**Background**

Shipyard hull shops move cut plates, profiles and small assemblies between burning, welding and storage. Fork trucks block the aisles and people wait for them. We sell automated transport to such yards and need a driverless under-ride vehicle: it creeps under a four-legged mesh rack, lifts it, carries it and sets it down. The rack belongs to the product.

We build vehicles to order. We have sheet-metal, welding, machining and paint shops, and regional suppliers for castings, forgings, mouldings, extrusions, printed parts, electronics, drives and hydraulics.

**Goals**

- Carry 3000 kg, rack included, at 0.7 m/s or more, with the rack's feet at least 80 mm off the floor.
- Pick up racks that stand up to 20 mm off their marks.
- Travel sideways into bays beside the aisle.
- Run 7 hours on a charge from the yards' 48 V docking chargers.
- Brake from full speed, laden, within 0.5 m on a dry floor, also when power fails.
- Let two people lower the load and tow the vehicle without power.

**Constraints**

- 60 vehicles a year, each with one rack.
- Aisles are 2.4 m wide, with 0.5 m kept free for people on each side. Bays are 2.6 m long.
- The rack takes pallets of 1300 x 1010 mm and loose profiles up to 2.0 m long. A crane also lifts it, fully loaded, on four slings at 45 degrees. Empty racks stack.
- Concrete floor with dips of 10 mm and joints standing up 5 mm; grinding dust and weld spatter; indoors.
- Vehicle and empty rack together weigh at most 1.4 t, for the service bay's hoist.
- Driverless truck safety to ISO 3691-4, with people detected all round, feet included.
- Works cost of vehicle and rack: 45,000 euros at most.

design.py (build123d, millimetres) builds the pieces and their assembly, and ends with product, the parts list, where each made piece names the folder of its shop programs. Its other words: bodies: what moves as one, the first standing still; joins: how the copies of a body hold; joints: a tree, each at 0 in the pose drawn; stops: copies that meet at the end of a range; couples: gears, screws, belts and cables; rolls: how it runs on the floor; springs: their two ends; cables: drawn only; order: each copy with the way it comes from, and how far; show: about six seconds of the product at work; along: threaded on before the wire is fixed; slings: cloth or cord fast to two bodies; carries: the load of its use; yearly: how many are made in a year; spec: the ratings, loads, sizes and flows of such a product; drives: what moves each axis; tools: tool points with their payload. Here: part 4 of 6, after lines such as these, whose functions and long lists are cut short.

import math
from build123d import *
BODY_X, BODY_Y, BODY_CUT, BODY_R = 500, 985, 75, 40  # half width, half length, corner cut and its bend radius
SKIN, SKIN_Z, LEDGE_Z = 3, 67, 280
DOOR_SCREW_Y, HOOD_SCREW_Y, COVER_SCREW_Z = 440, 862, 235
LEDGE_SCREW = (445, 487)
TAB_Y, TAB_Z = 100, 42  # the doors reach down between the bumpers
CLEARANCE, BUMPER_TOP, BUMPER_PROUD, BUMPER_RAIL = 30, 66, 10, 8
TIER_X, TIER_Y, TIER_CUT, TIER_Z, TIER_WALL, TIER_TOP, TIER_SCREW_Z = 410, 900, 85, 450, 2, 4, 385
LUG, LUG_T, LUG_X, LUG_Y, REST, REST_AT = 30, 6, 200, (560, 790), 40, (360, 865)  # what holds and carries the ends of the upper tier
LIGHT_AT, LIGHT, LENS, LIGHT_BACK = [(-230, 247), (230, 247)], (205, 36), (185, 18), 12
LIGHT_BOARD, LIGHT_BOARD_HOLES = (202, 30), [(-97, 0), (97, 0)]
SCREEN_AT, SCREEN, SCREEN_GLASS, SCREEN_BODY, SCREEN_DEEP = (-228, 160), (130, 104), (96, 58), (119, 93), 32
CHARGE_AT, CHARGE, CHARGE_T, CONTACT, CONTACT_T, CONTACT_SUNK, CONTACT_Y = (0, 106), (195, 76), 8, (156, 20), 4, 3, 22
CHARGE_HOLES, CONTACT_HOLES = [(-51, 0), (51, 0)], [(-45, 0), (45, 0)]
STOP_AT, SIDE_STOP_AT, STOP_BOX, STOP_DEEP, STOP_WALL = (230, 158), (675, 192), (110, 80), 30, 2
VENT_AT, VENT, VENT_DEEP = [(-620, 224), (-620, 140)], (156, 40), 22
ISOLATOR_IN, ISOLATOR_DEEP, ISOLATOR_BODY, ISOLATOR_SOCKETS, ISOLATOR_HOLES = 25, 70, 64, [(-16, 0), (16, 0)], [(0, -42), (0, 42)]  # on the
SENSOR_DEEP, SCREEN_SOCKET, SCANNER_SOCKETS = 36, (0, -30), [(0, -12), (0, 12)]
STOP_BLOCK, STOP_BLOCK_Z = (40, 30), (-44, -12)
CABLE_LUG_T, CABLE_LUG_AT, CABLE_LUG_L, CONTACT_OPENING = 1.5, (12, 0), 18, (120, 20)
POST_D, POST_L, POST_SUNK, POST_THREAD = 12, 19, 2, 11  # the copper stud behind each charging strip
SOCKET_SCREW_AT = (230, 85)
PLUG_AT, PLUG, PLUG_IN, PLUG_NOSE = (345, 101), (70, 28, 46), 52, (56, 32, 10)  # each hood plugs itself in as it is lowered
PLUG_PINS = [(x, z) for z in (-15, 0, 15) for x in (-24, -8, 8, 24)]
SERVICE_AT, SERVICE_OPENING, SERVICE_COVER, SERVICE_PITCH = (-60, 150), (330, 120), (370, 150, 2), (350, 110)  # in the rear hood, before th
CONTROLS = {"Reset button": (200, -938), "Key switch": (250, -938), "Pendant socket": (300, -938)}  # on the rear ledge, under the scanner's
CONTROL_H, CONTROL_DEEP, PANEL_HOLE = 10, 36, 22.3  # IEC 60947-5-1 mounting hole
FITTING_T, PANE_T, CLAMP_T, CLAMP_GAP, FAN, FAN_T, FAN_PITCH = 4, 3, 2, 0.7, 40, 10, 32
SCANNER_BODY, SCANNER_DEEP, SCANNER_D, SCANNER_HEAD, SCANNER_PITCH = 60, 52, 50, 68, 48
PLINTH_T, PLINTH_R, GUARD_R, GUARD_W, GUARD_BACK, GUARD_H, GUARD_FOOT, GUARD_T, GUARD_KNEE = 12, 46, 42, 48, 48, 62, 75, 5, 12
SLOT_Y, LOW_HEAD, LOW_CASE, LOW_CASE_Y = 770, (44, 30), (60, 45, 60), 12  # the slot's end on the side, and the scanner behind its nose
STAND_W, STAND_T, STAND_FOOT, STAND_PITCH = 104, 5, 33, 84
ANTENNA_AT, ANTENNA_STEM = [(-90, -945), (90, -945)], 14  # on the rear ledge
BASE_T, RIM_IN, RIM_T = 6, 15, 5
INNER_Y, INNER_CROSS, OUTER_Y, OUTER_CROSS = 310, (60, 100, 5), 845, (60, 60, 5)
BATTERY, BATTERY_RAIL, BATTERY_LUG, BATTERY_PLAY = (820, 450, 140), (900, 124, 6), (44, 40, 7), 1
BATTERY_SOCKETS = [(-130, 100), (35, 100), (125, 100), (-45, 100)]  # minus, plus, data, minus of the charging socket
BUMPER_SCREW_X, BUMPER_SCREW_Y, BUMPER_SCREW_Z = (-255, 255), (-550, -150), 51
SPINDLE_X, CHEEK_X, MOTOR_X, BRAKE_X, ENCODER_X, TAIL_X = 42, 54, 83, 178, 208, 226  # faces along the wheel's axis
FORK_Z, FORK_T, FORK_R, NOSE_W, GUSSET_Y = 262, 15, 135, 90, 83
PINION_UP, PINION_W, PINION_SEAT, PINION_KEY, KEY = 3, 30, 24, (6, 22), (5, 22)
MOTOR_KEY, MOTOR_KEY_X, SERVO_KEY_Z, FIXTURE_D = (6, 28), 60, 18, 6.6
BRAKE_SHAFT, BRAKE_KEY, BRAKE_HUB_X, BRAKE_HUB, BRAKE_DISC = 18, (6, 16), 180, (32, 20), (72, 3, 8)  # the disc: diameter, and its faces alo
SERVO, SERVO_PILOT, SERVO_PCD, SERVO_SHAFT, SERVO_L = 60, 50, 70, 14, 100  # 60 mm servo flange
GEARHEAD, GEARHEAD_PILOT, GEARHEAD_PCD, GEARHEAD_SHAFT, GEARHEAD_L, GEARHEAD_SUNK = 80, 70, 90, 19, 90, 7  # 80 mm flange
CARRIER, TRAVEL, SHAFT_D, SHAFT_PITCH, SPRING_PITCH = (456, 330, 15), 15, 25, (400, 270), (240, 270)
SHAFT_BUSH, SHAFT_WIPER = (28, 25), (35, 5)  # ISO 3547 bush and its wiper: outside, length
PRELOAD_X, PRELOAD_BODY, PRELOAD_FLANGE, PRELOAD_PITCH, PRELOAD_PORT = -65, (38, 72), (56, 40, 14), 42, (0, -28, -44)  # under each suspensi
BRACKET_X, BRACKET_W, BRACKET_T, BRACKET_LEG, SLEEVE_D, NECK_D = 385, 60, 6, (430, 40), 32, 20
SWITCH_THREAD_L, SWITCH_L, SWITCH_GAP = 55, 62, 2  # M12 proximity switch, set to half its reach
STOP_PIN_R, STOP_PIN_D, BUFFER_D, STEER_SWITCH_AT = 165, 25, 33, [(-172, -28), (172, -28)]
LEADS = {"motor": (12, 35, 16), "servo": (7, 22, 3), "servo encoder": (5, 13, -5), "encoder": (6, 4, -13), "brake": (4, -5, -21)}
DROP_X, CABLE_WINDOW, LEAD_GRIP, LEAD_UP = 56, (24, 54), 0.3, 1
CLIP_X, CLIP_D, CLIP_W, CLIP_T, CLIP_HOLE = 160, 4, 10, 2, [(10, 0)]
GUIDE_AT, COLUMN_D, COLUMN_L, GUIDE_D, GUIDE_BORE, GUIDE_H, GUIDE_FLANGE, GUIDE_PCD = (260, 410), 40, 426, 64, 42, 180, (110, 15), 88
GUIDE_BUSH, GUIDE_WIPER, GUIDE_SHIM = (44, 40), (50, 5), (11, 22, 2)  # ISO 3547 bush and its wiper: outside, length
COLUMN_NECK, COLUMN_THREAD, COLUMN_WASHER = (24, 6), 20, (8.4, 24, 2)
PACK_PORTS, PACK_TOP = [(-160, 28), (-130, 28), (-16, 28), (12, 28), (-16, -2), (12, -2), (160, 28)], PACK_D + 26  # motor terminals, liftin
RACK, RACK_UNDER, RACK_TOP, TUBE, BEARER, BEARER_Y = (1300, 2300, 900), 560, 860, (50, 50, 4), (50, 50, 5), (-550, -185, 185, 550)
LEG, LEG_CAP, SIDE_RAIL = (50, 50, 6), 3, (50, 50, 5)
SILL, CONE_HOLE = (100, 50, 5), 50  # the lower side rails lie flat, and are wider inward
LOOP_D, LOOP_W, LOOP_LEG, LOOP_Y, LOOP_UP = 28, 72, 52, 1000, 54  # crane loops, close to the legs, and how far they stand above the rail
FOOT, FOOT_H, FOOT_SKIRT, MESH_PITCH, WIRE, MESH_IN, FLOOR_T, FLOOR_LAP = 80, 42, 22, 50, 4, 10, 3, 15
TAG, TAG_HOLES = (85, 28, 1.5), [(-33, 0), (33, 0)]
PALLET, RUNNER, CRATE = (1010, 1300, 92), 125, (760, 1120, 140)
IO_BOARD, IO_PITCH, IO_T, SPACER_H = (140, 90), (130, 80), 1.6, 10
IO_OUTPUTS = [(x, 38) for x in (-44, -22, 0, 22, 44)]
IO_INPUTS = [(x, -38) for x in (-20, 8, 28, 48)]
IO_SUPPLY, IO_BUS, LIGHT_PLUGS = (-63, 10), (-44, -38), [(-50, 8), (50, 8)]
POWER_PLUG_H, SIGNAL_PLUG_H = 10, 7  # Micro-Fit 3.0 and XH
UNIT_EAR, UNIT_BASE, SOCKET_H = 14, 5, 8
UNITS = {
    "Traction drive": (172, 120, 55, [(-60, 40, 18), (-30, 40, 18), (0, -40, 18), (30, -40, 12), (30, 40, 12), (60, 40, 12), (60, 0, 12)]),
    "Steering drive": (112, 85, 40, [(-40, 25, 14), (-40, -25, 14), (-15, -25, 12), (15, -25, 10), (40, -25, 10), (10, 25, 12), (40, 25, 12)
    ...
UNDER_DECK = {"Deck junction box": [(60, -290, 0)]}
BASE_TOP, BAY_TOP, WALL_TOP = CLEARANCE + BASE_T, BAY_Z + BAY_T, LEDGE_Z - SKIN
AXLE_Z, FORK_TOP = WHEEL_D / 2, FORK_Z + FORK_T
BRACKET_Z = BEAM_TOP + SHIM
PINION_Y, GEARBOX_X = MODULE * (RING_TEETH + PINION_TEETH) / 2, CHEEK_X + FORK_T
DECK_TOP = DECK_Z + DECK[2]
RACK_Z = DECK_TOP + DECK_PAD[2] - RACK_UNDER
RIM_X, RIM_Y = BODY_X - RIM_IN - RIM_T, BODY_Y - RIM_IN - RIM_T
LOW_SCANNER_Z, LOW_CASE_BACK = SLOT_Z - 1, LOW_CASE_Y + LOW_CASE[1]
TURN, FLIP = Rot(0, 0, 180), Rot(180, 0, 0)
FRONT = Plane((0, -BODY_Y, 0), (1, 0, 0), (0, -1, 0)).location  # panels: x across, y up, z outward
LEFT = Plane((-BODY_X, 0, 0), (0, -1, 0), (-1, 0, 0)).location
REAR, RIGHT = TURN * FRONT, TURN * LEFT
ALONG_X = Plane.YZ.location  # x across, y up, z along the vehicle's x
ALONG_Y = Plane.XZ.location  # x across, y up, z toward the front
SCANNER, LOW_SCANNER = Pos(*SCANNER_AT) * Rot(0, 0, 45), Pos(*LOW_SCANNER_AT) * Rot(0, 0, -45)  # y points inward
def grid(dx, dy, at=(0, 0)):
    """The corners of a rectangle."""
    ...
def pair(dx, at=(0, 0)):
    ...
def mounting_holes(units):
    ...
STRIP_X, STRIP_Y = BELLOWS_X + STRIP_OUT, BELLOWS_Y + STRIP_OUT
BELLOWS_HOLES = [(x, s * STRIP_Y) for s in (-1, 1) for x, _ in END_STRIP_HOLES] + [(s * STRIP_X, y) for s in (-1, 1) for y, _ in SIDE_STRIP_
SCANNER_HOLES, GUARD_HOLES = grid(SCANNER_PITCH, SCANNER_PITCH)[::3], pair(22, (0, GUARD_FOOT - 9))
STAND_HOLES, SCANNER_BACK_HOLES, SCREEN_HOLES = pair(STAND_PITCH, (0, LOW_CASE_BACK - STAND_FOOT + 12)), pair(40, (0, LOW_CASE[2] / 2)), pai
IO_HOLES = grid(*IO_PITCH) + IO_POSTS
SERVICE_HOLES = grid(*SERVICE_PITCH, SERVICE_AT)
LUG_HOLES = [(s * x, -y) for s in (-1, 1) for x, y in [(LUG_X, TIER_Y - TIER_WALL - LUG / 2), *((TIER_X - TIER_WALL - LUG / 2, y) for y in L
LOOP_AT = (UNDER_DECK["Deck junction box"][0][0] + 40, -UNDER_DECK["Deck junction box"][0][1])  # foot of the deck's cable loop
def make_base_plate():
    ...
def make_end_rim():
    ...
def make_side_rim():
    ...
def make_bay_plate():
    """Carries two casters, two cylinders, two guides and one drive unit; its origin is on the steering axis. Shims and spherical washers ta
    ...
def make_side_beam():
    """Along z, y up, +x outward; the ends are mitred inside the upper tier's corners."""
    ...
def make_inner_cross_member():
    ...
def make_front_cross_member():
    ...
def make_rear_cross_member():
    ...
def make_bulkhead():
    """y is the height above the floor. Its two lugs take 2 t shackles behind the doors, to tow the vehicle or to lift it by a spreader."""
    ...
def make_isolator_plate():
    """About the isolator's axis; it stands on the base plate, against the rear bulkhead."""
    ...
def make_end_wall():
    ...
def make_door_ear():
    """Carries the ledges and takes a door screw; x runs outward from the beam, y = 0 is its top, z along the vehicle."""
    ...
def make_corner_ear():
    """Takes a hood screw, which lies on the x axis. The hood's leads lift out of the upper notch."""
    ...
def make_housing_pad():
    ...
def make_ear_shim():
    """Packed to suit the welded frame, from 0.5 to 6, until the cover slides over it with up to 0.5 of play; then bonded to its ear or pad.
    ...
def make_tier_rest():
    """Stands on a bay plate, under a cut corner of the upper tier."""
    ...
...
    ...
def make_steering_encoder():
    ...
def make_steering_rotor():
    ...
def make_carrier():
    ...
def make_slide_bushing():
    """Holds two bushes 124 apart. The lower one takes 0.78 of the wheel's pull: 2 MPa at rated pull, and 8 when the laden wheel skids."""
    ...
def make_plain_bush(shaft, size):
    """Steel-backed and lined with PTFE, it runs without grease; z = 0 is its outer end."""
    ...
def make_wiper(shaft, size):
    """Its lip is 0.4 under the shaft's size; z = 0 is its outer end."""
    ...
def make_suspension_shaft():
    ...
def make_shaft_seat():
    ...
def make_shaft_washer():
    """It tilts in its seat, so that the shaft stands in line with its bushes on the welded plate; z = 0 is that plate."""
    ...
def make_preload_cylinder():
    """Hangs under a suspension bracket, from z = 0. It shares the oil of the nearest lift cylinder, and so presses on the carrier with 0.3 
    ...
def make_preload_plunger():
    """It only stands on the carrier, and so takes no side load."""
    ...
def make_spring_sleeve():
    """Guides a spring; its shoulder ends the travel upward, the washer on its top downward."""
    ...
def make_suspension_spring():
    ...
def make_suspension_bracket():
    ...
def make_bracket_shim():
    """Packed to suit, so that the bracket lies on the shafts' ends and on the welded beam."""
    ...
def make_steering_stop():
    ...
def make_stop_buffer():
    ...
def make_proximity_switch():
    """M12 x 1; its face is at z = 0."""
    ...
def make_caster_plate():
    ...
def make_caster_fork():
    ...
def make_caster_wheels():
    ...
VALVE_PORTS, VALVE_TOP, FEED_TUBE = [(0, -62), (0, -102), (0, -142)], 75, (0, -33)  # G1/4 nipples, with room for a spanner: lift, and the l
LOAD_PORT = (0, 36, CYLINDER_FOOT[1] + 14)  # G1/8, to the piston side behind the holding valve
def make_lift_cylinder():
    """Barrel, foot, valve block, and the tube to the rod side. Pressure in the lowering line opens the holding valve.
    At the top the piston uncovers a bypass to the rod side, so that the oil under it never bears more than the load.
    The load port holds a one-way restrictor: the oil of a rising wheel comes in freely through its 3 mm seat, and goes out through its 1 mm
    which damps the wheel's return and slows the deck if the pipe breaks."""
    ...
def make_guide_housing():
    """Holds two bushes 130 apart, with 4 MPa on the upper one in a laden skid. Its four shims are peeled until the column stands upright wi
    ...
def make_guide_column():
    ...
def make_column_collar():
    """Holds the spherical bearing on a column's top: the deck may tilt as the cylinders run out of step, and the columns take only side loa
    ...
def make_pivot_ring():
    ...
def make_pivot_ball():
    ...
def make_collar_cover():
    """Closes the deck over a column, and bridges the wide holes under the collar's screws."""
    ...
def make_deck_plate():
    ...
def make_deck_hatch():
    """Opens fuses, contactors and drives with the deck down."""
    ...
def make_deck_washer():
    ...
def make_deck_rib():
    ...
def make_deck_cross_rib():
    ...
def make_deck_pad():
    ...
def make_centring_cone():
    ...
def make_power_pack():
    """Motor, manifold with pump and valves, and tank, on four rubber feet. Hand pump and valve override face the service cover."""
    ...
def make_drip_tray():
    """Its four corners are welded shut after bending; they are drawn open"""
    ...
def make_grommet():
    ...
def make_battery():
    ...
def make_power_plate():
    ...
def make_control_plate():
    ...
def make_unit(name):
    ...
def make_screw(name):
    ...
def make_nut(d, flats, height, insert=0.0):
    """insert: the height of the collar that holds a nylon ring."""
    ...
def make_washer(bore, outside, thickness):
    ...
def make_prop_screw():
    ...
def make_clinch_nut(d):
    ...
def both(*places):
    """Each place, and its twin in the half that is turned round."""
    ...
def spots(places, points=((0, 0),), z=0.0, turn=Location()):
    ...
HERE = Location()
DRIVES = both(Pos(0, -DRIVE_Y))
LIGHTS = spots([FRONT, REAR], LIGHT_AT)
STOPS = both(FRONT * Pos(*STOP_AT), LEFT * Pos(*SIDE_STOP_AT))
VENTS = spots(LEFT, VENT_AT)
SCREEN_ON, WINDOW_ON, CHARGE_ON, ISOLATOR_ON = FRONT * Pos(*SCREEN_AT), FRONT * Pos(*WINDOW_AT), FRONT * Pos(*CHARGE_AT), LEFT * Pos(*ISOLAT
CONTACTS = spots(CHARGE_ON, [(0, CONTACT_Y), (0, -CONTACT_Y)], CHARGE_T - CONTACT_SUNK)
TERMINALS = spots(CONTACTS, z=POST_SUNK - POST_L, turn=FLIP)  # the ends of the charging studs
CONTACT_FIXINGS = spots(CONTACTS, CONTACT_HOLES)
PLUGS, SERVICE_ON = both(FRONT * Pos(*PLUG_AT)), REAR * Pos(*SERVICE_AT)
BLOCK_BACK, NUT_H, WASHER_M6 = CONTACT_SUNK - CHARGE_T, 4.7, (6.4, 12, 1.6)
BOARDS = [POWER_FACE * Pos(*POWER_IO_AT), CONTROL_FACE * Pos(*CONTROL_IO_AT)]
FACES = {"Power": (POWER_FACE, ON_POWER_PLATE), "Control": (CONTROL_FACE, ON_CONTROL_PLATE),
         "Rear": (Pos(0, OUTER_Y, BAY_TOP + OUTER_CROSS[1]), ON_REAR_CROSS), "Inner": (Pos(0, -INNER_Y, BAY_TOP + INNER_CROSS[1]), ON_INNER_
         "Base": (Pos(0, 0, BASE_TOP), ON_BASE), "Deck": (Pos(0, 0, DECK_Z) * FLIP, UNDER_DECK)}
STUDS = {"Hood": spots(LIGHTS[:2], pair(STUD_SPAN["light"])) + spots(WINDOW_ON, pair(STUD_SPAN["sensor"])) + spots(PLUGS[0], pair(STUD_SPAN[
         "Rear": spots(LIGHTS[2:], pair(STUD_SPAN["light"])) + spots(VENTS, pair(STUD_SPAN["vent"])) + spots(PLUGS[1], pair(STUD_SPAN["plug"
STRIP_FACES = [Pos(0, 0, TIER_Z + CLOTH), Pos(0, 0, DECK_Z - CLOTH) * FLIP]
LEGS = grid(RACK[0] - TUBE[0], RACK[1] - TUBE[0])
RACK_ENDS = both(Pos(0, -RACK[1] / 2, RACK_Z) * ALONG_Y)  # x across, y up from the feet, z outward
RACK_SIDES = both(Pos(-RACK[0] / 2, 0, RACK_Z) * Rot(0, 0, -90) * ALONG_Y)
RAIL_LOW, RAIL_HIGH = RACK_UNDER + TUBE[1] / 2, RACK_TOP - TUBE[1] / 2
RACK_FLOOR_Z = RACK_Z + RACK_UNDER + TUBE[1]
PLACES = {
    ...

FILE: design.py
    "Unit screw": [s for key, (face, units) in FACES.items() if key != "Deck" for s in spots(face, mounting_holes(units), UNIT_BASE)],
    "Junction box screw": spots(FACES["Deck"][0], mounting_holes(UNDER_DECK), UNIT_BASE),
    "Board spacer": spots(BOARDS, IO_HOLES),
    "IO board": spots(BOARDS, z=SPACER_H),
    "Board screw": spots(BOARDS, IO_HOLES, SPACER_H + IO_T),
    # Covers and their fittings
    "Front hood": [HERE], "Rear hood": [TURN], "Switch door": [HERE], "Battery door": [TURN],
    "Front ledge": [Pos(0, 0, WALL_TOP)], "Rear ledge": [TURN * Pos(0, 0, WALL_TOP)],
    "Ledge screw": spots(HERE, grid(2 * LEDGE_SCREW[0], 2 * LEDGE_SCREW[1]), LEDGE_Z),
    "Hood screw": spots([LEFT, RIGHT], pair(2 * HOOD_SCREW_Y, (0, COVER_SCREW_Z))),
    "Door screw": spots([LEFT, RIGHT], pair(2 * DOOR_SCREW_Y, (0, COVER_SCREW_Z))),
    "Tier screw": spots([LEFT, RIGHT], pair(2 * DOOR_SCREW_Y, (0, TIER_SCREW_Z)), TIER_X - BODY_X),
    "Tier end": both(HERE),
    "Tier lug": spots(both(HERE), LUG_HOLES, TIER_Z - TIER_TOP - LUG_T),
    "Lug screw": spots(both(HERE), LUG_HOLES, TIER_Z),
    "Tier side": spots([LEFT, RIGHT], z=TIER_X - BODY_X),
    "Tier top": [Pos(0, 0, TIER_Z - TIER_TOP)],
    "Bellows": [Pos(0, 0, TIER_Z)],
    "End strip": spots(STRIP_FACES, [(0, -STRIP_Y), (0, STRIP_Y)]),
    "Side strip": spots(STRIP_FACES, pair(2 * STRIP_X), turn=Rot(0, 0, 90)),
    "Bellows screw": spots(HERE, BELLOWS_HOLES, TIER_Z - TIER_TOP, FLIP),
    "Skirt screw": spots(HERE, BELLOWS_HOLES, DECK_TOP),
    "Bumper rail": both(HERE), "Bumper rubber": both(HERE),
    "Bumper screw": both(*spots(FRONT, [(x, BUMPER_SCREW_Z) for x in BUMPER_SCREW_X], RIM_Y - BODY_Y, FLIP),
                         *spots(LEFT, [(-y, BUMPER_SCREW_Z) for y in BUMPER_SCREW_Y], RIM_X - BODY_X, FLIP),
                         *spots(RIGHT, [(y, BUMPER_SCREW_Z) for y in BUMPER_SCREW_Y], RIM_X - BODY_X, FLIP)),
    **{f"{key} stud": spots(at, turn=FLIP) for key, at in STUDS.items()},
    **{f"{key} stud nut": spots(at, z=-SKIN - FITTING_T, turn=FLIP) for key, at in STUDS.items()},
    "Light housing": LIGHTS, "Light lens": LIGHTS,
    "Light board": spots(LIGHTS, z=-LIGHT_BACK - IO_T),
    "Light screw": spots(LIGHTS, LIGHT_BOARD_HOLES, -LIGHT_BACK - IO_T, FLIP),
    "Touchscreen": [SCREEN_ON], "Screen glass": [SCREEN_ON], "Screen clamp": [SCREEN_ON],
    "Screen screw": spots(SCREEN_ON, SCREEN_HOLES, -SCREEN_DEEP - CLAMP_GAP - CLAMP_T, FLIP),
    "Sensor window": spots(WINDOW_ON, z=-SKIN - PANE_T), "Docking sensor": [WINDOW_ON],
    "Charging block": [CHARGE_ON], "Charging strip": CONTACTS,
    "Block screw": spots(CHARGE_ON, CHARGE_HOLES, CHARGE_T),
    "Clinch nut": spots(CHARGE_ON, CHARGE_HOLES, -SKIN, FLIP),
    "Contact screw": spots(CONTACT_FIXINGS, z=CONTACT_T),
    "Charging stud": spots(CONTACTS, z=POST_SUNK, turn=FLIP),
    "Terminal screw": spots(TERMINALS, z=CABLE_LUG_T + WASHER_M6[2]),
    "Cable lug": TERMINALS,
    "Terminal washer": spots(TERMINALS, z=CABLE_LUG_T),
    "Contact nut": spots(CONTACT_FIXINGS, z=BLOCK_BACK, turn=FLIP),
    "Stop box": STOPS,
    **{name: spots(STOPS, z=-STOP_DEEP) for name in ("Stop button", "Stop mushroom", "Stop contacts")},
    "Vent insert": VENTS,
    "Fan": spots(VENTS, z=-VENT_DEEP, turn=FLIP),
    "Fan screw": spots(VENTS, grid(FAN_PITCH, FAN_PITCH)[::3], -VENT_DEEP - FAN_T, FLIP),
    "Isolator": [ISOLATOR_ON],
    "Isolator screw": spots(ISOLATOR_ON, ISOLATOR_HOLES, FITTING_T - ISOLATOR_IN),
    "Hood plug": PLUGS,
    "Socket screw": spots([FRONT, REAR], [SOCKET_SCREW_AT]),
    "Service cover": [SERVICE_ON],
    "Cover nut": spots(REAR, SERVICE_HOLES, -SKIN, FLIP),
    "Cover screw": spots(REAR, SERVICE_HOLES, SERVICE_COVER[2]),
    **{name: spots(TURN, [at], LEDGE_Z) for name, at in CONTROLS.items()},
    "Control nut": spots(TURN, CONTROLS.values(), WALL_TOP, FLIP),
    "Antenna": spots(TURN, ANTENNA_AT, LEDGE_Z),
    "Antenna nut": spots(TURN, ANTENNA_AT, WALL_TOP, FLIP),
    "Navigation scanner": spots(both(SCANNER), z=WALL_TOP),
    "Scanner plinth": spots(both(SCANNER), z=LEDGE_Z),
    "Scanner screw": spots(both(SCANNER), SCANNER_HOLES, LEDGE_Z + PLINTH_T),
    "Scanner guard": spots(both(SCANNER), z=LEDGE_Z + PLINTH_T),
    "Guard screw": spots(both(SCANNER), GUARD_HOLES, LEDGE_Z + PLINTH_T + GUARD_T),
    "Scanner stand": spots(both(LOW_SCANNER), z=BASE_TOP),
    "Stand screw": spots(both(LOW_SCANNER), STAND_HOLES, BASE_TOP + STAND_T),
    "Low scanner": spots(both(LOW_SCANNER), z=LOW_SCANNER_Z),
    "Low scanner screw": spots(both(LOW_SCANNER * Pos(0, LOW_CASE_BACK + STAND_T, LOW_SCANNER_Z) * ALONG_Y), SCANNER_BACK_HOLES, turn=FLIP),
    # Rack and its load
    "Rack leg": spots(HERE, LEGS, RACK_Z + (FOOT_H + RACK[2] - LEG_CAP) / 2),
    "Leg cap": spots(HERE, LEGS, RACK_Z + RACK[2] - LEG_CAP),
    "Rack foot": spots(HERE, LEGS, RACK_Z),
    "Lower end rail": spots(RACK_ENDS, [(0, RAIL_LOW)], -TUBE[0] / 2, ALONG_X),
    "Lower side rail": spots(RACK_SIDES, [(0, RAIL_LOW)], -SILL[0] / 2, ALONG_X),
    "Upper end rail": spots(RACK_ENDS, [(0, RAIL_HIGH)], -TUBE[0] / 2, ALONG_X),
    "Upper side rail": spots(RACK_SIDES, [(0, RAIL_HIGH)], -TUBE[0] / 2, ALONG_X),
    "Rack bearer": spots(HERE, [(0, y) for y in BEARER_Y], RACK_Z + RAIL_LOW, FLIP * ALONG_X),
    "Cone box": both(Pos(0, sum(BEARER_Y[2:]) / 2, RACK_Z + RAIL_LOW) * FLIP * ALONG_Y),
    "Crane loop": spots(RACK_SIDES, pair(2 * LOOP_Y, (0, RACK_TOP + LOOP_UP - (LOOP_W + LOOP_D) / 2)), LOOP_D / 2),
    "Rack floor": [Pos(0, 0, RACK_FLOOR_Z)],
    "End mesh": spots(RACK_ENDS, [(0, RACK_UNDER + TUBE[1])], -MESH_IN),
    "Side mesh": spots(RACK_SIDES, [(0, RACK_UNDER + TUBE[1])], -MESH_IN),
    "Rack tag": spots(RACK_ENDS + RACK_SIDES, [(0, RAIL_LOW)]),
    "Tag screw": spots(spots(RACK_ENDS + RACK_SIDES, [(0, RAIL_LOW)]), TAG_HOLES, TAG[2]),
    "Pallet": [Pos(0, 0, RACK_FLOOR_Z + FLOOR_T)],
    "Crate": [Pos(0, 0, RACK_FLOOR_Z + FLOOR_T + PALLET[2])],
}
PLACES["Lift rod"] = PLACES["Lift cylinder"]

SCREWS = {  # cap screws are class 12.9
    "ISO4762 M3x6": ["Board screw"],
    "ISO4762 M4x8": ["Clip screw"],
    "ISO4762 M4x10": ["Unit screw", "Junction box screw", "Wire anchor", "Encoder screw", "Screen screw", "Fork cleat screw", "Bracket cleat screw", "Isolator screw"],
    "ISO4762 M4x12": ["Low scanner screw"],
    "ISO4762 M5x12": ["Pinion screw", "Bumper screw", "Guard screw", "Plate screw"],
    "ISO4762 M5x20": ["Brake screw", "Servo screw", "Bushing screw"],
    "ISO4762 M6x12": ["Terminal screw"],
    "ISO4762 M6x16": ["Bracket screw", "Battery screw", "Preload screw"],
    "ISO4762 M6x20": ["Gearhead screw"],
    "ISO4762 M8x25": ["Output screw", "Motor screw"],
    "ISO4762 M8x45": ["Cap screw"],
    "ISO4762 M10x20": ["Cone screw"],
    "ISO4762 M10x25": ["Shaft top screw"],
    "ISO4762 M10x35": ["Inner ring screw", "Cylinder screw", "Guide screw"],
    "ISO4762 M10x40": ["Gearbox screw"],
    "ISO4762 M12x25": ["Caster screw"],
    "ISO4762 M12x30": ["Stop pin screw"],
    "ISO4762 M12x35": ["Outer ring screw"],
    "ISO4762 M12x45": ["Shaft foot screw"],
    "ISO4762 M12x130": ["Spring bolt"],
    "ISO4026 M4x5": ["Motor set screw", "Servo set screw"],
    "ISO7380 M4x6": ["Tag screw"],
    "ISO7380 M4x10": ["Bellows screw"],
    "ISO7380 M4x20": ["Skirt screw"],
    "ISO7380 M5x8": ["Cover screw"],
    "ISO7380 M5x10": ["Slide screw", "Socket screw", "Stand screw"],
    "ISO7380 M6x10": ["Ledge screw", "Tongue screw"],
    "ISO7380 M6x25": ["Collar screw"],
    "ISO7380 M8x12": ["Tier screw"],
    "ISO7380 M8x16": ["Hood screw", "Door screw", "Column screw"],
    "ISO10642 M4x10": ["Lug screw", "Hatch screw", "Runner screw"],
    "ISO10642 M4x25": ["Scanner screw"],
    "ISO10642 M5x16": ["Block screw", "Contact screw"],
    "ISO10642 M6x16": ["Pack screw"],
    "ISO10642 M12x40": ["Rod screw"],
    "TAPPING 2.9x9.5": ["Light screw"],
    "TAPPING 2.9x16": ["Fan screw"],
}
SCREW_SIZE = {name: size for size, names in SCREWS.items() for name in names}
PLAIN = ["Light screw", "Fan screw", "Contact screw"]  # they form their thread in nylon, or have a prevailing-torque nut
PATCHED = ["Unit screw", "Junction box screw", "Board screw", "Scanner screw", "Low scanner screw", "Screen screw", "Isolator screw", "Socket screw"]  # liquid thread lock would crack the plastics beside them
LOCKING = {name: "nylon patch" if name in PATCHED else "thread lock" for name in [*SCREW_SIZE, "Locknut"] if name not in PLAIN}


def placed(name, part=None):
    """The copies of a piece; screws and the units on the plates go by their names."""
    part = part or (make_unit(name) if name in UNITS else make_screw(SCREW_SIZE[name]))
    return [place * part for place in PLACES[name]]


def place_of(copy):
    name, _, number = copy.rpartition("-")
    return PLACES[name.partition(",")[0]][int(number) - 1]


def numbers(vector):
    return [round(v, 4) + 0.0 for v in vector]


# ---------------------------------------------------------------- cables and hoses
# Fixed runs are tied to the frame every 200 mm, with trim on the edges that they pass; ties and trim are not drawn
RED, DARK, MOTOR, SIGNAL, SAFETY, HOSE = "#c0281e plastic", "black rubber", "#e87a1a plastic", "#8a8d92 plastic", "#e6c21a plastic", "#24262a plastic"
END_NAMES = ("front", "rear")
BEND = 3.5  # bend radius, in diameters
NOTCH_Z = 238  # in a drive unit the cables come down the slewing ring's bore, beside the tyre, and pass the notch of the cheek
# Each lead of a drive unit: its way on from the fork's cleat, and its end; in the unit's frame
TAILS = {"motor": (f"z{NOTCH_Z} x", (BRAKE_X - 50, LEADS["motor"][2], NOTCH_Z)),
         "brake": (f"z{NOTCH_Z} x160 x,z205 z", (BRAKE_X + 15, LEADS["brake"][2], AXLE_Z + 45)),
         "encoder": (f"z{NOTCH_Z} x120 x,y-47,z172 y,z", (ENCODER_X + 9, -16, AXLE_Z + 16)),
         "servo encoder": (f"z{NOTCH_Z + 13} x117 y z x", (SERVO / 2 + 8, PINION_Y, FORK_Z - GEARHEAD_L - SERVO_L - 14)),
         "servo": (f"z{NOTCH_Z + 13} x107 y z x", (SERVO / 2 + 8, PINION_Y, FORK_Z - GEARHEAD_L - 40))}
SOCKETS = {
    **{name: [(x, y, height + SOCKET_H) for x, y, _ in at] for name, (_, _, height, at) in UNITS.items()},
    **{name: [(0, 0, -CONTROL_DEEP)] for name in CONTROLS},
    "Navigation scanner": [(*at, -SCANNER_DEEP - SOCKET_H) for at in SCANNER_SOCKETS],
    "Low scanner": [(0, LOW_CASE_Y + LOW_CASE[1] / 2, LOW_CASE[2] + SOCKET_H)],
    "Hood plug": [(x, PLUG[1] / 2 + SOCKET_H, z - PLUG_IN) for x, z in PLUG_PINS],
    **{name: [(0, 0, SWITCH_L)] for name in ("Steering limit switch", "Lift limit switch", "Rack switch")},
    "Battery": [(-BATTERY[0] / 2 - SOCKET_H, *at) for at in BATTERY_SOCKETS],
    "Isolator": [(x, SOCKET_H, -ISOLATOR_DEEP - SOCKET_H) for x, _ in ISOLATOR_SOCKETS],
    "Power pack": [(*at, PACK_TOP) for at in PACK_PORTS],
    "Light board": [(*at, -SIGNAL_PLUG_H) for at in LIGHT_PLUGS],
    "Bumper rail": [(s * (RIM_X + RIM_T + BUMPER_RAIL / 2), -TAB_Y, BUMPER_SCREW_Z) for s in (-1, 1)],
    "Touchscreen": [(*SCREEN_SOCKET, -SCREEN_DEEP - SOCKET_H)], "Docking sensor": [(0, 0, -SENSOR_DEEP - SOCKET_H)],
    "Stop contacts": [(0, STOP_BLOCK[1] / 2, sum(STOP_BLOCK_Z) / 2)], "Cable lug": [(*CABLE_LUG_AT, CABLE_LUG_L)],
    "Lift cylinder": [(*at, VALVE_TOP) for at in VALVE_PORTS], "Fan": [(FAN / 2, 0, FAN_T / 2)], "Antenna": [(0, 0, -ANTENNA_STEM)],
}
ARCH_Y = 40  # a free arch gives the carrier's switches slack for the suspension
COIL_X, COIL_FALL = -55, 6  # the fork's leads lie in a free coil above the carrier, of 7.5 diameters' radius or more; they are 520 to 730 long between their cleats


def port(copy, *at):
    """A point of a copy, given in its piece's frame."""
    return (place_of(copy) * Pos(*at)).position


def socket(copy, k=0):
    return port(copy, *SOCKETS[copy.rpartition("-")[0]][k])


def plug(board, at):
    return port(f"IO board-{board}", *at, IO_T + (POWER_PLUG_H if at in (IO_SUPPLY, *IO_OUTPUTS) else SIGNAL_PLUG_H))


def corners(start, way, end):
    """way: moves such as z340 (to that height), x (to the x of the end) and y-510,z597 (slanting)."""
    points, goal = [Vector(start)], dict(zip("xyz", end))
    for move in way.split():
        point = dict(zip("xyz", points[-1])) | {word[0]: float(word[1:]) if word[1:] else goal[word[0]] for word in move.split(",")}
        points.append(Vector(*point.values()))
    return points


def laid(body, d, points):
    """The corners rounded, as points with directions."""
    ways = [(b - a).normalized() for a, b in zip(points, points[1:])]
    marks = [(points[0], ways[0])]
    for corner, a, b in zip(points[1:], ways, ways[1:]):
        back = BEND * d * math.tan(math.radians(a.get_angle(b)) / 2)
        marks += [(corner - a * back, a), (corner + b * back, b)]
    marks.append((points[-1], ways[-1]))
    return [[body, numbers(p), numbers(w)] for k, (p, w) in enumerate(marks) if k == len(marks) - 1 or (marks[k + 1][0] - p).length > 0.5]


def lead(d, finish, start, way, end, then=(), body="chassis"):
    return {"d": d, "finish": finish, "through": laid(body, d, corners(start, way, end)) + list(then)}


def tie(n, x, d):
    """Where a lead leaves the inner suspension bracket of a drive unit for its free loop."""
    return (DRIVES[n - 1] * Pos(x, (SHAFT_PITCH[1] - BRACKET_W) / 2, BRACKET_Z + BRACKET_T + d / 2 + LEAD_UP)).position


def arch(n, x, d, foot):
    """From the tie over to a point on the carrier, where the lead runs down."""
    top, unit = tie(n, x, d), DRIVES[n - 1]
    crest = (unit * Pos(x, ARCH_Y, top.Z)).position
    return [["chassis", numbers(crest), numbers((crest - top).normalized())], [f"{END_NAMES[n - 1]} carrier", numbers((unit * Pos(*foot)).position), [0, 0, -1]]]


def coil(n, x, d):
    """From the tie three quarters of a turn round, falling toward the slewing ring's bore."""
    unit, top = DRIVES[n - 1], tie(n, x, d).Z
    marks = [Plane(unit * Pos(COIL_X, 0, top - k * COIL_FALL) * Rot(0, 0, -90 * k) * Pos(x - COIL_X, 0) * ALONG_Y) for k in range(4)]
    return [["chassis" if k < 2 else f"{END_NAMES[n - 1]} carrier", numbers(mark.origin), numbers(mark.z_dir)] for k, mark in enumerate(marks)]


def to_fork(n, tail, finish, start, way):
    (d, x, y), (onward, end) = LEADS[tail], TAILS[tail]
    points = corners((DROP_X, y, FORK_TOP + 12), onward, end)
    on_fork = laid(f"{END_NAMES[n - 1]} fork", d, [(DRIVES[n - 1] * Pos(p)).position for p in points])
    return lead(d, finish, start, way, tie(n, x, d), coil(n, x, d) + on_fork)


def to_hood(n, pin, d, finish, start, way, onward, end):
    """One lead on the chassis to a hood's socket, and one in the hood from the same pin of its plug."""
    return [lead(d, finish, start, way, socket(f"Hood socket-{n}", pin)), lead(d, finish, socket(f"Hood plug-{n}", pin), onward, end)]


def to_carrier(switch, start, way):
    n, at = (switch + 1) // 2, STEER_SWITCH_AT[(switch + 1) % 2]
    x = math.copysign(CLIP_X, at[0])
    return lead(CLIP_D, SIGNAL, start, way, tie(n, x, CLIP_D), arch(n, x, CLIP_D, (*at, socket(f"Steering limit switch-{switch}").Z)))


JUNCTION = [socket("Deck junction box-1", k) for k in range(3)]
LOOP_FOOT, LOOP_TOP = Vector(*LOOP_AT, BAY_TOP + INNER_CROSS[1] + CLIP_D / 2 + LEAD_UP), Vector(*LOOP_AT, JUNCTION[2].Z - 20)
DECK_LOOP = laid("deck", CLIP_D, corners(LOOP_TOP, "x z", JUNCTION[2]))

CABLES = [
    # 48 V: main circuit, drives, chopper, precharge, pump, charging, converter
    lead(10, RED, socket("Battery-1", 1), "x z", socket("Main fuse-1", 0)),
    lead(10, RED, socket("Main fuse-1", 1), "z178 y150 x,y210 y z", socket("Isolator-1", 1)),
    lead(10, RED, socket("Isolator-1", 0), "z205 y240 x-370 x-320,y262 x z340 y z", socket("Fuse box-1", 0)),
    lead(10, RED, socket("Fuse box-1", 1), "z360 x-295 z440 x,y z", socket("Contactor-1", 0)),
    lead(10, RED, socket("Contactor-1", 1), "z390 x30 y-15 x y z", socket("Contactor-2", 0)),
    lead(10, RED, socket("Contactor-2", 1), "z375 y-35 x y z", socket("Fuse bar-1", 1)),
    lead(10, DARK, socket("Battery-1", 0), "x-455 y-262 x z360 y z", socket("Bus bar-1", 0)),
    lead(8, RED, socket("Fuse bar-1", 2), "z345 y-35 x y z", socket("Traction drive-1", 0)),
    lead(8, DARK, socket("Bus bar-1", 1), "z345 x y z", socket("Traction drive-1", 1)),
    lead(8, RED, socket("Fuse bar-1", 3), "z330 y x170 z390 x z", socket("Traction drive-2", 0)),
    lead(8, DARK, socket("Bus bar-1", 2), "z355 x-10 y70 x y z", socket("Traction drive-2", 1)),
    lead(4, RED, socket("Fuse bar-1", 6), "z320 x210 y-55 x y z", socket("Steering drive-1", 0)),
    lead(4, DARK, socket("Bus bar-1", 7), "z340 y x z", socket("Steering drive-1", 1)),
    lead(4, RED, socket("Fuse bar-1", 5), "z320 y x z", socket("Steering drive-2", 0)),
    lead(4, DARK, socket("Bus bar-1", 6), "z325 y170 x y z", socket("Steering drive-2", 1)),
    lead(5, RED, socket("Fuse bar-1", 0), "z325 y x z", socket("Brake chopper-1", 0)),
    lead(5, DARK, socket("Bus bar-1", 8), "z325 x,y z", socket("Brake chopper-1", 1)),
    lead(3, RED, socket("Fuse box-1", 4), "z345 x,y,z294 z", socket("Precharge module-1", 1)),
    lead(3, RED, socket("Precharge module-1", 0), "z295 x,y z", socket("Fuse bar-1", 7)),
    lead(7, RED, socket("Fuse bar-1", 4), "z365 y x z", socket("Contactor-3", 1)),
    lead(7, RED, socket("Contactor-3", 0), "z370 y495 x-295 y880 x-240 z225 x y z", socket("Power pack-1", 0)),
    lead(7, DARK, socket("Bus bar-1", 3), "z340 y190 x335 y865 z225 y x z", socket("Power pack-1", 1)),
    *to_hood(1, 0, 7, RED, socket("Contactor-4", 0), "z345 y-200 x-310 y-885 x150 z235 y z115 x z", "z180 x z y", socket("Cable lug-1")),
    lead(7, RED, socket("Contactor-4", 1), "z390 y x-285 z330 x z", socket("Fuse box-1", 2)),
    *to_hood(1, 1, 7, DARK, socket("Bus bar-1", 4), "z325 y-205 x305 y-880 x175 z240 y z100 x z", "z200 x130 z x y", socket("Cable lug-2")),
    lead(6, RED, socket("Charging socket-1", 0), "z125 y z", socket("Main fuse-1", 2)),
    lead(6, DARK, socket("Charging socket-1", 1), "z y x", socket("Battery-1", 3)),
    lead(4, RED, socket("Fuse box-1", 3), "z345 x-315 y x z", socket("Converter-1", 0)),
    lead(4, DARK, socket("Bus bar-1", 5), "z345 y x z", socket("Converter-1", 1)),
    # Drive units, in robot cable for 180 degrees of twist a metre
    to_fork(1, "motor", MOTOR, socket("Traction drive-1", 2), "z x125 y-310 x y"),
    to_fork(1, "encoder", SIGNAL, socket("Traction drive-1", 3), "z y-355 x-45 y-440 x y"),
    to_fork(1, "brake", DARK, socket("Motion monitor-1", 5), "z x y"),
    to_fork(1, "servo", MOTOR, socket("Steering drive-1", 2), "z330 y-325 x z y"),
    to_fork(1, "servo encoder", SIGNAL, socket("Steering drive-1", 3), "z325 y-335 x z y"),
    to_carrier(1, socket("Steering drive-1", 4), "z330 x160 y-315 x z y"),
    to_carrier(2, socket("Steering drive-1", 7), "z335 y-330 x z y"),
    to_fork(2, "motor", MOTOR, socket("Traction drive-2", 2), "z x-125 y310 x y"),
    to_fork(2, "encoder", SIGNAL, socket("Traction drive-2", 3), "z y355 x45 y440 x y"),
    to_fork(2, "brake", DARK, socket("Motion monitor-1", 11), "z y440 x y"),
    to_fork(2, "servo", MOTOR, socket("Steering drive-2", 2), "z330 y325 x z y"),
    to_fork(2, "servo encoder", SIGNAL, socket("Steering drive-2", 3), "z325 y335 x z y"),
    to_carrier(3, socket("Steering drive-2", 4), "z340 y325 x0 z x y"),
    to_carrier(4, socket("Steering drive-2", 7), "z355 x z y"),
    # 24 V, CAN and data, in cables of two cores or more
    lead(6, DARK, socket("Converter-1", 2), "z350 x-360 y z440 x z", socket("Safety controller-1", 5)),
    lead(5, DARK, socket("Converter-1", 3), "z395 x-315 y z355 x z", plug(2, IO_SUPPLY)),
    lead(5, DARK, socket("Converter-1", 4), "z320 x120 y x z", plug(1, IO_SUPPLY)),
    lead(5, SIGNAL, socket("Safety controller-1", 1), "z430 x z", socket("Navigation computer-1", 4)),
    lead(5, SIGNAL, socket("Navigation computer-1", 3), "z385 y-810 x y z", plug(2, IO_BUS)),
    lead(5, SIGNAL, socket("Navigation computer-1", 9), "z440 y-835 x335 y-875 z345 y-205 x y z", socket("Steering drive-1", 6)),
    lead(5, SIGNAL, socket("Steering drive-1", 5), "z345 y-220 x y z", socket("Traction drive-1", 6)),
    lead(5, SIGNAL, socket("Traction drive-1", 5), "z335 y x z", socket("Steering drive-2", 6)),
    lead(5, SIGNAL, socket("Steering drive-2", 5), "z335 y220 x y z", socket("Traction drive-2", 6)),
    lead(5, SIGNAL, socket("Traction drive-2", 5), "z350 y185 x y z", plug(1, IO_BUS)),
    lead(5, SIGNAL, socket("Navigation computer-1", 5), "z380 y-595 x-300 y-250 z215 x-440 y z x", socket("Battery-1", 2)),
    lead(4, SIGNAL, socket("Navigation computer-1", 8), "z440 y-840 x-365 z360 y-210 x-245 y x-115 z320 x z", socket("Inertial sensor-1")),
    lead(4, SIGNAL, socket("Navigation computer-1", 7), "z435 x-230 y-450 x-190 y x z", socket("Draw-wire sensor-1", 1)),
    *to_hood(1, 3, 5, SIGNAL, socket("Navigation computer-1", 2), "z390 x y-890 z215 y z", "z195 y-960 x y z", socket("Navigation scanner-1")),
    *to_hood(2, 3, 5, SIGNAL, socket("Navigation computer-1", 0), "z380 x-300 y-585 z325 y890 x z215 y z", "z195 x,y z", socket("Navigation scanner-2")),
    *to_hood(1, 4, 5, SIGNAL, socket("Navigation computer-1", 1), "z380 y-890 x185 z235 y z135 x z", "z180 x-155 y-925,z x y", socket("Touchscreen-1")),
    lead(5, SIGNAL, socket("Navigation computer-1", 6), "z430 y-840 x375 z385 x330 y885 z345 x y z", socket("Wi-Fi client-1", 0)),

    *to_hood(2, 0, 3, DARK, socket("Wi-Fi client-1", 1), "z335 y895 z180 x z95 y z", "z250 x y z", socket("Antenna-2")),
    *to_hood(2, 1, 3, DARK, socket("Wi-Fi client-1", 2), "z335 y895 x z95 y z", "z240 y x z", socket("Antenna-1")),
    # Safety circuit
    lead(4, SAFETY, socket("Safety controller-1", 6), "z420 x195 y-890 z320 x330 y-200 x370 z365 x120 y-50 x y z", socket("Contactor-1", 2)),
    lead(4, SAFETY, socket("Safety controller-1", 7), "z405 y-830 x295 y-610 z355 x335 y-200 x120 y-55 x y z", socket("Contactor-2", 2)),
    lead(6, SAFETY, socket("Safety controller-1", 0), "z390 y-800 x-305 y x z", socket("Motion monitor-1", 0)),
    lead(5, SAFETY, socket("Motion monitor-1", 2), "z330 y-100 x y z", socket("Traction drive-1", 4)),
    lead(5, SAFETY, socket("Motion monitor-1", 10), "z330 y90 x y z", socket("Traction drive-2", 4)),
    lead(5, SAFETY, socket("Motion monitor-1", 1), "z320 x y z", socket("Steering drive-1", 8)),
    lead(5, SAFETY, socket("Motion monitor-1", 6), "z320 x,y z", socket("Steering drive-2", 8)),
    lead(3, SAFETY, socket("Motion monitor-1", 3), "z335 y x z", socket("Contactor-1", 3)),
    lead(3, SAFETY, socket("Motion monitor-1", 4), "z y z360 x z", socket("Contactor-2", 3)),
    lead(3, SAFETY, socket("Motion monitor-1", 9), "z325 y x105 z290 x z", socket("Precharge module-1", 2)),
    lead(4, SAFETY, socket("Motion monitor-1", 7), "z315 y-20 x y-270 z y", socket("Lift limit switch-1")),
    lead(4, SAFETY, socket("Motion monitor-1", 8), "z325 x-5 y-275 x z y", socket("Lift limit switch-2")),
    lead(5, SAFETY, socket("Safety controller-1", 9), "z440 x-230 y-450 x-190 y450 x-230 y x,z340 z", socket("Safety module-1", 0)),
    *to_hood(1, 8, 4, SAFETY, socket("Safety controller-1", 4), "z380 y-885 z225 x275 y z90 x z", "z205 x,y z", socket("Stop contacts-1")),
    *to_hood(1, 9, 4, SAFETY, socket("Safety controller-1", 2), "z380 y-885 z225 y z100 x z", "z210 x75 y-905 x z265 y z", socket("Stop contacts-2")),
    lead(4, SAFETY, socket("Safety controller-1", 8), "z405 x-315 y-235 z160 x y-85 z y", socket("Bumper rail-1", 0)),
    lead(5, SAFETY, socket("Safety controller-1", 3), "z385 y-890 z235 x-215 x,y z", socket("Low scanner-1")),
    *to_hood(1, 11, 5, SAFETY, socket("Safety controller-1", 10), "z385 x y-880 z225 y z", "z195 x y z", socket("Navigation scanner-1", 1)),
    *to_hood(2, 11, 5, SAFETY, socket("Safety module-1", 5), "z340 x,y880 z225 y z", "z195 x y z", socket("Navigation scanner-2", 1)),
    *to_hood(2, 8, 4, SAFETY, socket("Safety module-1", 6), "z335 x-195 y890 z220 y z90 x z", "z205 x,y z", socket("Stop contacts-3")),
    *to_hood(2, 9, 4, SAFETY, socket("Safety module-1", 7), "z335 y885 z230 x y z", "z x z265 y z", socket("Stop contacts-4")),
    *to_hood(2, 4, 4, SAFETY, socket("Safety module-1", 9), "z355 x y885 z225 y z", "z215 x,y z", socket("Reset button-1")),
    *to_hood(2, 5, 4, SAFETY, socket("Safety module-1", 8), "z350 x y890 z230 y z", "z220 y970 x y z", socket("Key switch-1")),
    *to_hood(2, 6, 4, SAFETY, socket("Safety module-1", 2), "z345 y890 z220 y x-175 z90 x z", "z225 x,y z", socket("Pendant socket-1")),
    lead(4, SAFETY, socket("Safety module-1", 1), "z355 y450 x-315 y235 z160 x y85 z y", socket("Bumper rail-2", 1)),
    lead(5, SAFETY, socket("Safety module-1", 4), "z360 x315 y890 z240 x,y z", socket("Low scanner-2")),
    # IO boards
    lead(4, DARK, plug(1, IO_OUTPUTS[0]), "z330 y175 x z370 y z", socket("Contactor-3", 2)),
    lead(4, DARK, plug(1, IO_OUTPUTS[1]), "z305 y155 x z345 y z", socket("Contactor-4", 2)),
    lead(4, DARK, plug(1, IO_OUTPUTS[2]), "z305 y265 z350 y205 x340 y875 z260 y z215 x z", socket("Power pack-1", 3)),
    *to_hood(2, 7, 3, DARK, plug(1, IO_OUTPUTS[3]), "z285 y275 x-305 z325 y895 x-265 z90 x,y z", "z y885 x-405 y820 x-445 y585 x y", socket("Fan-1")),
    *to_hood(2, 10, 3, DARK, plug(1, IO_OUTPUTS[4]), "z325 y365 x-195 z290 x-225 y815 x-305 y890 x z235 y z", "z200 x-405 y870 z230 y820 x y645 z170 y585 z y", socket("Fan-2")),
    lead(CLIP_D, SIGNAL, plug(1, IO_INPUTS[0]), "z y205 x55 y x", LOOP_FOOT, DECK_LOOP),
    lead(4, SIGNAL, socket("Rack switch-1"), "z576 x y-510,z596 y z", JUNCTION[1], body="deck"),
    lead(4, SIGNAL, socket("Rack switch-2"), "z576 x-60 y510,z596 y250 x-185 y x z", JUNCTION[0], body="deck"),
    *to_hood(1, 2, 4, DARK, plug(2, IO_OUTPUTS[0]), "z325 x20 y-890 z235 y z90 x z", "z x y", socket("Light board-2", 1)),
    lead(4, DARK, socket("Light board-2", 0), "y-950 x y", socket("Light board-1", 1)),
    *to_hood(2, 2, 4, DARK, plug(2, IO_OUTPUTS[4]), "z365 x-230 y-460 x-300 y650 z285 y895 z90 x y z", "z x y", socket("Light board-4", 1)),
    lead(4, DARK, socket("Light board-4", 0), "y950 x y", socket("Light board-3", 1)),
    lead(4, DARK, plug(2, IO_OUTPUTS[2]), "z340 y-840 x-30 y-880 z225 x y z", socket("Speaker-1")),
    *to_hood(1, 5, 4, SIGNAL, plug(2, IO_INPUTS[0]), "z320 y-890 z235 y x205 z115 x z", "z x,y-925 y", socket("Docking sensor-1")),
    # Lifting: from the pack through the flow divider and the holding valves to the piston sides; the long hoses lie along the beams
    lead(10, HOSE, socket("Power pack-1", 2), "z205 x60,y887,z268 z435 x,y z", socket("Flow divider-1", 2)),
    lead(10, HOSE, socket("Flow divider-1", 1), "z410 x-310 y x,z330 z", socket("Lift cylinder-1")),
    lead(10, HOSE, socket("Flow divider-1", 3), "z410 x310 y x,z330 z", socket("Lift cylinder-2")),
    lead(10, HOSE, socket("Flow divider-1", 4), "z395 x y z", socket("Lift cylinder-3")),
    lead(10, HOSE, socket("Flow divider-1", 0), "z395 x y z", socket("Lift cylinder-4")),
    # Lowering: on each side from the pack to the rod side and pilot of the rear cylinder, and on to the front one, whose second nipple is capped
    lead(8, HOSE, socket("Power pack-1", 4), "z215 x-20,y887,z265 z375 x y z", socket("Lift cylinder-4", 2)),
    lead(8, HOSE, socket("Power pack-1", 5), "z215 x90,y887,z265 z375 x y z", socket("Lift cylinder-3", 2)),
    lead(8, HOSE, socket("Lift cylinder-4", 1), "z315 x-311,z380 y x,z315 z", socket("Lift cylinder-1", 1)),
    lead(8, HOSE, socket("Lift cylinder-3", 1), "z315 x311,z380 y x,z315 z", socket("Lift cylinder-2", 1)),
    # Wheel load: 6 x 1 steel pipe from the piston side of each lift cylinder to the preload cylinder beside it
    *[lead(6, "zinc steel", port(f"Preload cylinder-{n}", *PRELOAD_PORT), way, port(f"Lift cylinder-{n}", *LOAD_PORT))
      for n, way in enumerate(("y x z", "y-685 x130 y x z", "y x z", "y685 x-130 y x z"), 1)],
    # The wire of the height sensor
    {"d": 1, "finish": "steel", "through": [["chassis", numbers(socket("Draw-wire sensor-1", 0)), [0, 0, 1]], ["deck", numbers(port("Wire anchor-1", 0, 0, 4)), [0, 0, 1]]]},
]


if __name__ == "__main__":
    assembly = Compound(children=[
        *placed("Base plate", make_base_plate()),  # Base plate
        *placed("End rim", make_end_rim()),  # End rim
        *placed("Side rim", make_side_rim()),  # Side rim
        *placed("Bulkhead", make_bulkhead()),  # Bulkhead
        *placed("End wall", make_end_wall()),  # End wall
        *placed("Battery rail", make_battery_rail()),  # Battery rail
        *placed("Isolator plate", make_isolator_plate()),  # Isolator plate
        *placed("Bay plate", make_bay_plate()),  # Bay plate
        *placed("Side beam", make_side_beam()),  # Side beam
        *placed("Inner cross member", make_inner_cross_member()),  # Inner cross member
        *placed("Front cross member", make_front_cross_member()),  # Front cross member
        *placed("Rear cross member", make_rear_cross_member()),  # Rear cross member
        *placed("Door ear", make_door_ear()),  # Door ear
        *placed("Corner ear", make_corner_ear()),  # Corner ear
        *placed("Housing pad", make_housing_pad()),  # Housing pad
        *placed("Ear shim", make_ear_shim()),  # Ear shim
        *placed("Tier rest", make_tier_rest()),  # Tier rest
        *placed("Ledger", make_ledger()),  # Ledger
        *placed("Grommet", make_grommet()),  # Grommet
        *placed("Service prop", make_service_prop()),  # Service prop
        *placed("Prop pin", make_prop_pin()),  # Prop pin
        *placed("Prop screw", make_prop_screw()),  # Prop screw
        *placed("Caster plate", make_caster_plate()),  # Caster plate
        *placed("Caster fork", make_caster_fork()),  # Caster fork
        *placed("Caster wheels", make_caster_wheels()),  # Caster wheels
        *placed("Caster screw"),  # Caster screw, thread lock
        *placed("Fork top", make_fork_top()),  # Fork top
        *placed("Fork cheek", make_fork_cheek()),  # Fork cheek
        *placed("Fork gusset", make_fork_gusset()),  # Fork gusset
        *placed("Fork cleat", make_fork_cleat()),  # Fork cleat
        *placed("Fork cleat screw"),  # Fork cleat screw, thread lock
        *placed("Wheel spindle", make_wheel_spindle()),  # Wheel spindle
        *placed("Bearing spacer", make_bearing_spacer()),  # Bearing spacer
        *placed("Wheel hub", make_wheel_hub()),  # Wheel hub
        *placed("Tyre band", make_tyre_band()),  # Tyre band
        *placed("Tyre", make_tyre()),  # Tyre
        *placed("Drive cap", make_drive_cap()),  # Drive cap
        *placed("Bearing cone", make_bearing_cone()),  # Bearing cone
        *placed("Hub seal", make_hub_seal()),  # Hub seal
        *placed("Locknut", make_locknut()),  # Locknut, thread lock
        *placed("Wheel gearbox", make_wheel_gearbox()),  # Wheel gearbox
        *placed("Gearbox output", make_gearbox_output()),  # Gearbox output
        *placed("Gearbox input", make_gearbox_input()),  # Gearbox input
        *placed("Traction motor stator", make_traction_stator()),  # Traction motor stator
        *placed("Traction motor rotor", make_traction_rotor()),  # Traction motor rotor
        *placed("Wheel brake", make_wheel_brake()),  # Wheel brake
        *placed("Brake hub", make_brake_hub()),  # Brake hub
        *placed("Brake key", make_key(BRAKE_KEY)),  # Brake key
        *placed("Brake circlip", make_brake_circlip()),  # Brake circlip
        *placed("Wheel encoder", make_wheel_encoder()),  # Wheel encoder
        *placed("Gearbox screw"),  # Gearbox screw, thread lock
        *placed("Cap screw"),  # Cap screw, thread lock
        *placed("Output screw"),  # Output screw, thread lock
        *placed("Motor screw"),  # Motor screw, thread lock
        *placed("Brake screw"),  # Brake screw, thread lock
        *placed("Encoder screw"),  # Encoder screw, thread lock
        *placed("Steering gearhead", make_steering_gearhead()),  # Steering gearhead
        *placed("Gearhead output", make_gearhead_output()),  # Gearhead output
        *placed("Gearhead input", make_gearhead_input()),  # Gearhead input
        *placed("Steering motor stator", make_steering_stator()),  # Steering motor stator
        *placed("Steering motor rotor", make_steering_rotor()),  # Steering motor rotor
        *placed("Steering encoder", make_steering_encoder()),  # Steering encoder
        *placed("Gearhead screw"),  # Gearhead screw, thread lock
        *placed("Servo screw"),  # Servo screw, thread lock
        *placed("Steering pinion", make_steering_pinion()),  # Steering pinion
        *placed("Pinion key", make_key(PINION_KEY)),  # Pinion key
        *placed("Servo key", make_key(KEY)),  # Servo key
        *placed("Motor key", make_key(MOTOR_KEY)),  # Motor key
        *placed("Motor set screw"),  # Motor set screw, thread lock
        *placed("Servo set screw"),  # Servo set screw, thread lock
        *placed("Pinion washer", make_washer(5.3, 25, 2)),  # Pinion washer
        *placed("Pinion screw"),  # Pinion screw, thread lock
        *placed("Slewing ring inner", make_slewing_ring_inner()),  # Slewing ring inner
        *placed("Slewing ring gear", make_slewing_ring_outer()),  # Slewing ring gear
        *placed("Inner ring screw"),  # Inner ring screw, thread lock
        *placed("Outer ring screw"),  # Outer ring screw, thread lock
        *placed("Carrier", make_carrier()),  # Carrier
        *placed("Slide bushing", make_slide_bushing()),  # Slide bushing
        *placed("Shaft bush", make_plain_bush(SHAFT_D, SHAFT_BUSH)),  # Shaft bush
        *placed("Shaft wiper", make_wiper(SHAFT_D, SHAFT_WIPER)),  # Shaft wiper
        *placed("Bushing screw"),  # Bushing screw, thread lock
        *placed("Steering stop", make_steering_stop()),  # Steering stop
        *placed("Stop buffer", make_stop_buffer()),  # Stop buffer
        *placed("Stop pin screw"),  # Stop pin screw, thread lock
        *placed("Steering limit switch", make_proximity_switch()),  # Steering limit switch
        *placed("Steering switch nut", make_nut(12, 18, 6)),  # Steering switch nut
        *placed("Shaft seat", make_shaft_seat()),  # Shaft seat
        *placed("Shaft washer", make_shaft_washer()),  # Shaft washer
        *placed("Suspension shaft", make_suspension_shaft()),  # Suspension shaft
        *placed("Shaft foot screw"),  # Shaft foot screw, thread lock
        *placed("Shaft top screw"),  # Shaft top screw, thread lock
        *placed("Spring sleeve", make_spring_sleeve()),  # Spring sleeve
        *placed("Suspension spring", make_suspension_spring()),  # Suspension spring
        *placed("Spring washer", make_washer(13, 37, 3)),  # Spring washer
        *placed("Spring bolt"),  # Spring bolt, thread lock
        *placed("Suspension bracket", make_suspension_bracket()),  # Suspension bracket
        *placed("Bracket shim", make_bracket_shim()),  # Bracket shim
        *placed("Bracket screw"),  # Bracket screw, thread lock
        *placed("Preload cylinder", make_preload_cylinder()),  # Preload cylinder
        *placed("Preload plunger", make_preload_plunger()),  # Preload plunger
        *placed("Preload screw"),  # Preload screw, thread lock
        *placed("Bracket cleat", make_bracket_cleat()),  # Bracket cleat
        *placed("Bracket cleat screw"),  # Bracket cleat screw, thread lock
        *placed("Cable clip", make_cable_clip()),  # Cable clip
        *placed("Clip screw"),  # Clip screw, thread lock
        *placed("Lift cylinder", make_lift_cylinder()),  # Lift cylinder
        *placed("Cylinder screw"),  # Cylinder screw, thread lock
        *placed("Guide shim", make_washer(*GUIDE_SHIM)),  # Guide shim
        *placed("Guide housing", make_guide_housing()),  # Guide housing
        *placed("Guide bush", make_plain_bush(COLUMN_D, GUIDE_BUSH)),  # Guide bush
        *placed("Guide wiper", make_wiper(COLUMN_D, GUIDE_WIPER)),  # Guide wiper
        *placed("Guide screw"),  # Guide screw, thread lock
        *placed("Guide column", make_guide_column()),  # Guide column
        *placed("Column collar", make_column_collar()),  # Column collar
        *placed("Pivot ring", make_pivot_ring()),  # Pivot ring
        *placed("Pivot ball", make_pivot_ball()),  # Pivot ball
        *placed("Column washer", make_washer(*COLUMN_WASHER)),  # Column washer
        *placed("Column screw"),  # Column screw, thread lock
        *placed("Collar cover", make_collar_cover()),  # Collar cover
        *placed("Collar screw"),  # Collar screw, thread lock
        *placed("Deck washer", make_deck_washer()),  # Deck washer
        *placed("Rod screw"),  # Rod screw, thread lock
        *placed("Deck plate", make_deck_plate()),  # Deck plate
        *placed("Deck hatch", make_deck_hatch()),  # Deck hatch
        *placed("Hatch screw"),  # Hatch screw, thread lock
        *placed("Deck rib", make_deck_rib()),  # Deck rib
        *placed("Deck cross rib", make_deck_cross_rib()),  # Deck cross rib
        *placed("Deck pad", make_deck_pad()),  # Deck pad
        *placed("Centring cone", make_centring_cone()),  # Centring cone
        *placed("Cone screw"),  # Cone screw, thread lock
        *placed("Rack switch", make_proximity_switch()),  # Rack switch
        *placed("Rack switch nut", make_nut(12, 18, 6)),  # Rack switch nut
        *placed("Wire anchor"),  # Wire anchor, thread lock
        *placed("Lift limit switch", make_proximity_switch()),  # Lift limit switch
        *placed("Lift switch nut", make_nut(12, 18, 6)),  # Lift switch nut
        *placed("Drip tray", make_drip_tray()),  # Drip tray
        *placed("Power pack", make_power_pack()),  # Power pack
        *placed("Pack screw"),  # Pack screw, thread lock
        *placed("Battery", make_battery()),  # Battery
        *placed("Battery screw"),  # Battery screw, thread lock
        *placed("Battery washer", make_washer(*WASHER_M6)),  # Battery washer
        *placed("Battery slide", make_battery_slide()),  # Battery slide
        *placed("Slide runner", make_slide_runner()),  # Slide runner
        *placed("Slide screw"),  # Slide screw, thread lock
        *placed("Battery drawer", make_battery_drawer()),  # Battery drawer
        *placed("Drawer nut", make_clinch_nut(6)),  # Drawer nut
        *placed("Runner screw"),  # Runner screw, thread lock
        *placed("Tongue screw"),  # Tongue screw, thread lock
        *placed("Power plate", make_power_plate()),  # Power plate
        *placed("Control plate", make_control_plate()),  # Control plate
        *placed("Plate screw"),  # Plate screw, thread lock
        *placed("Traction drive"),  # Traction drive
        *placed("Steering drive"),  # Steering drive
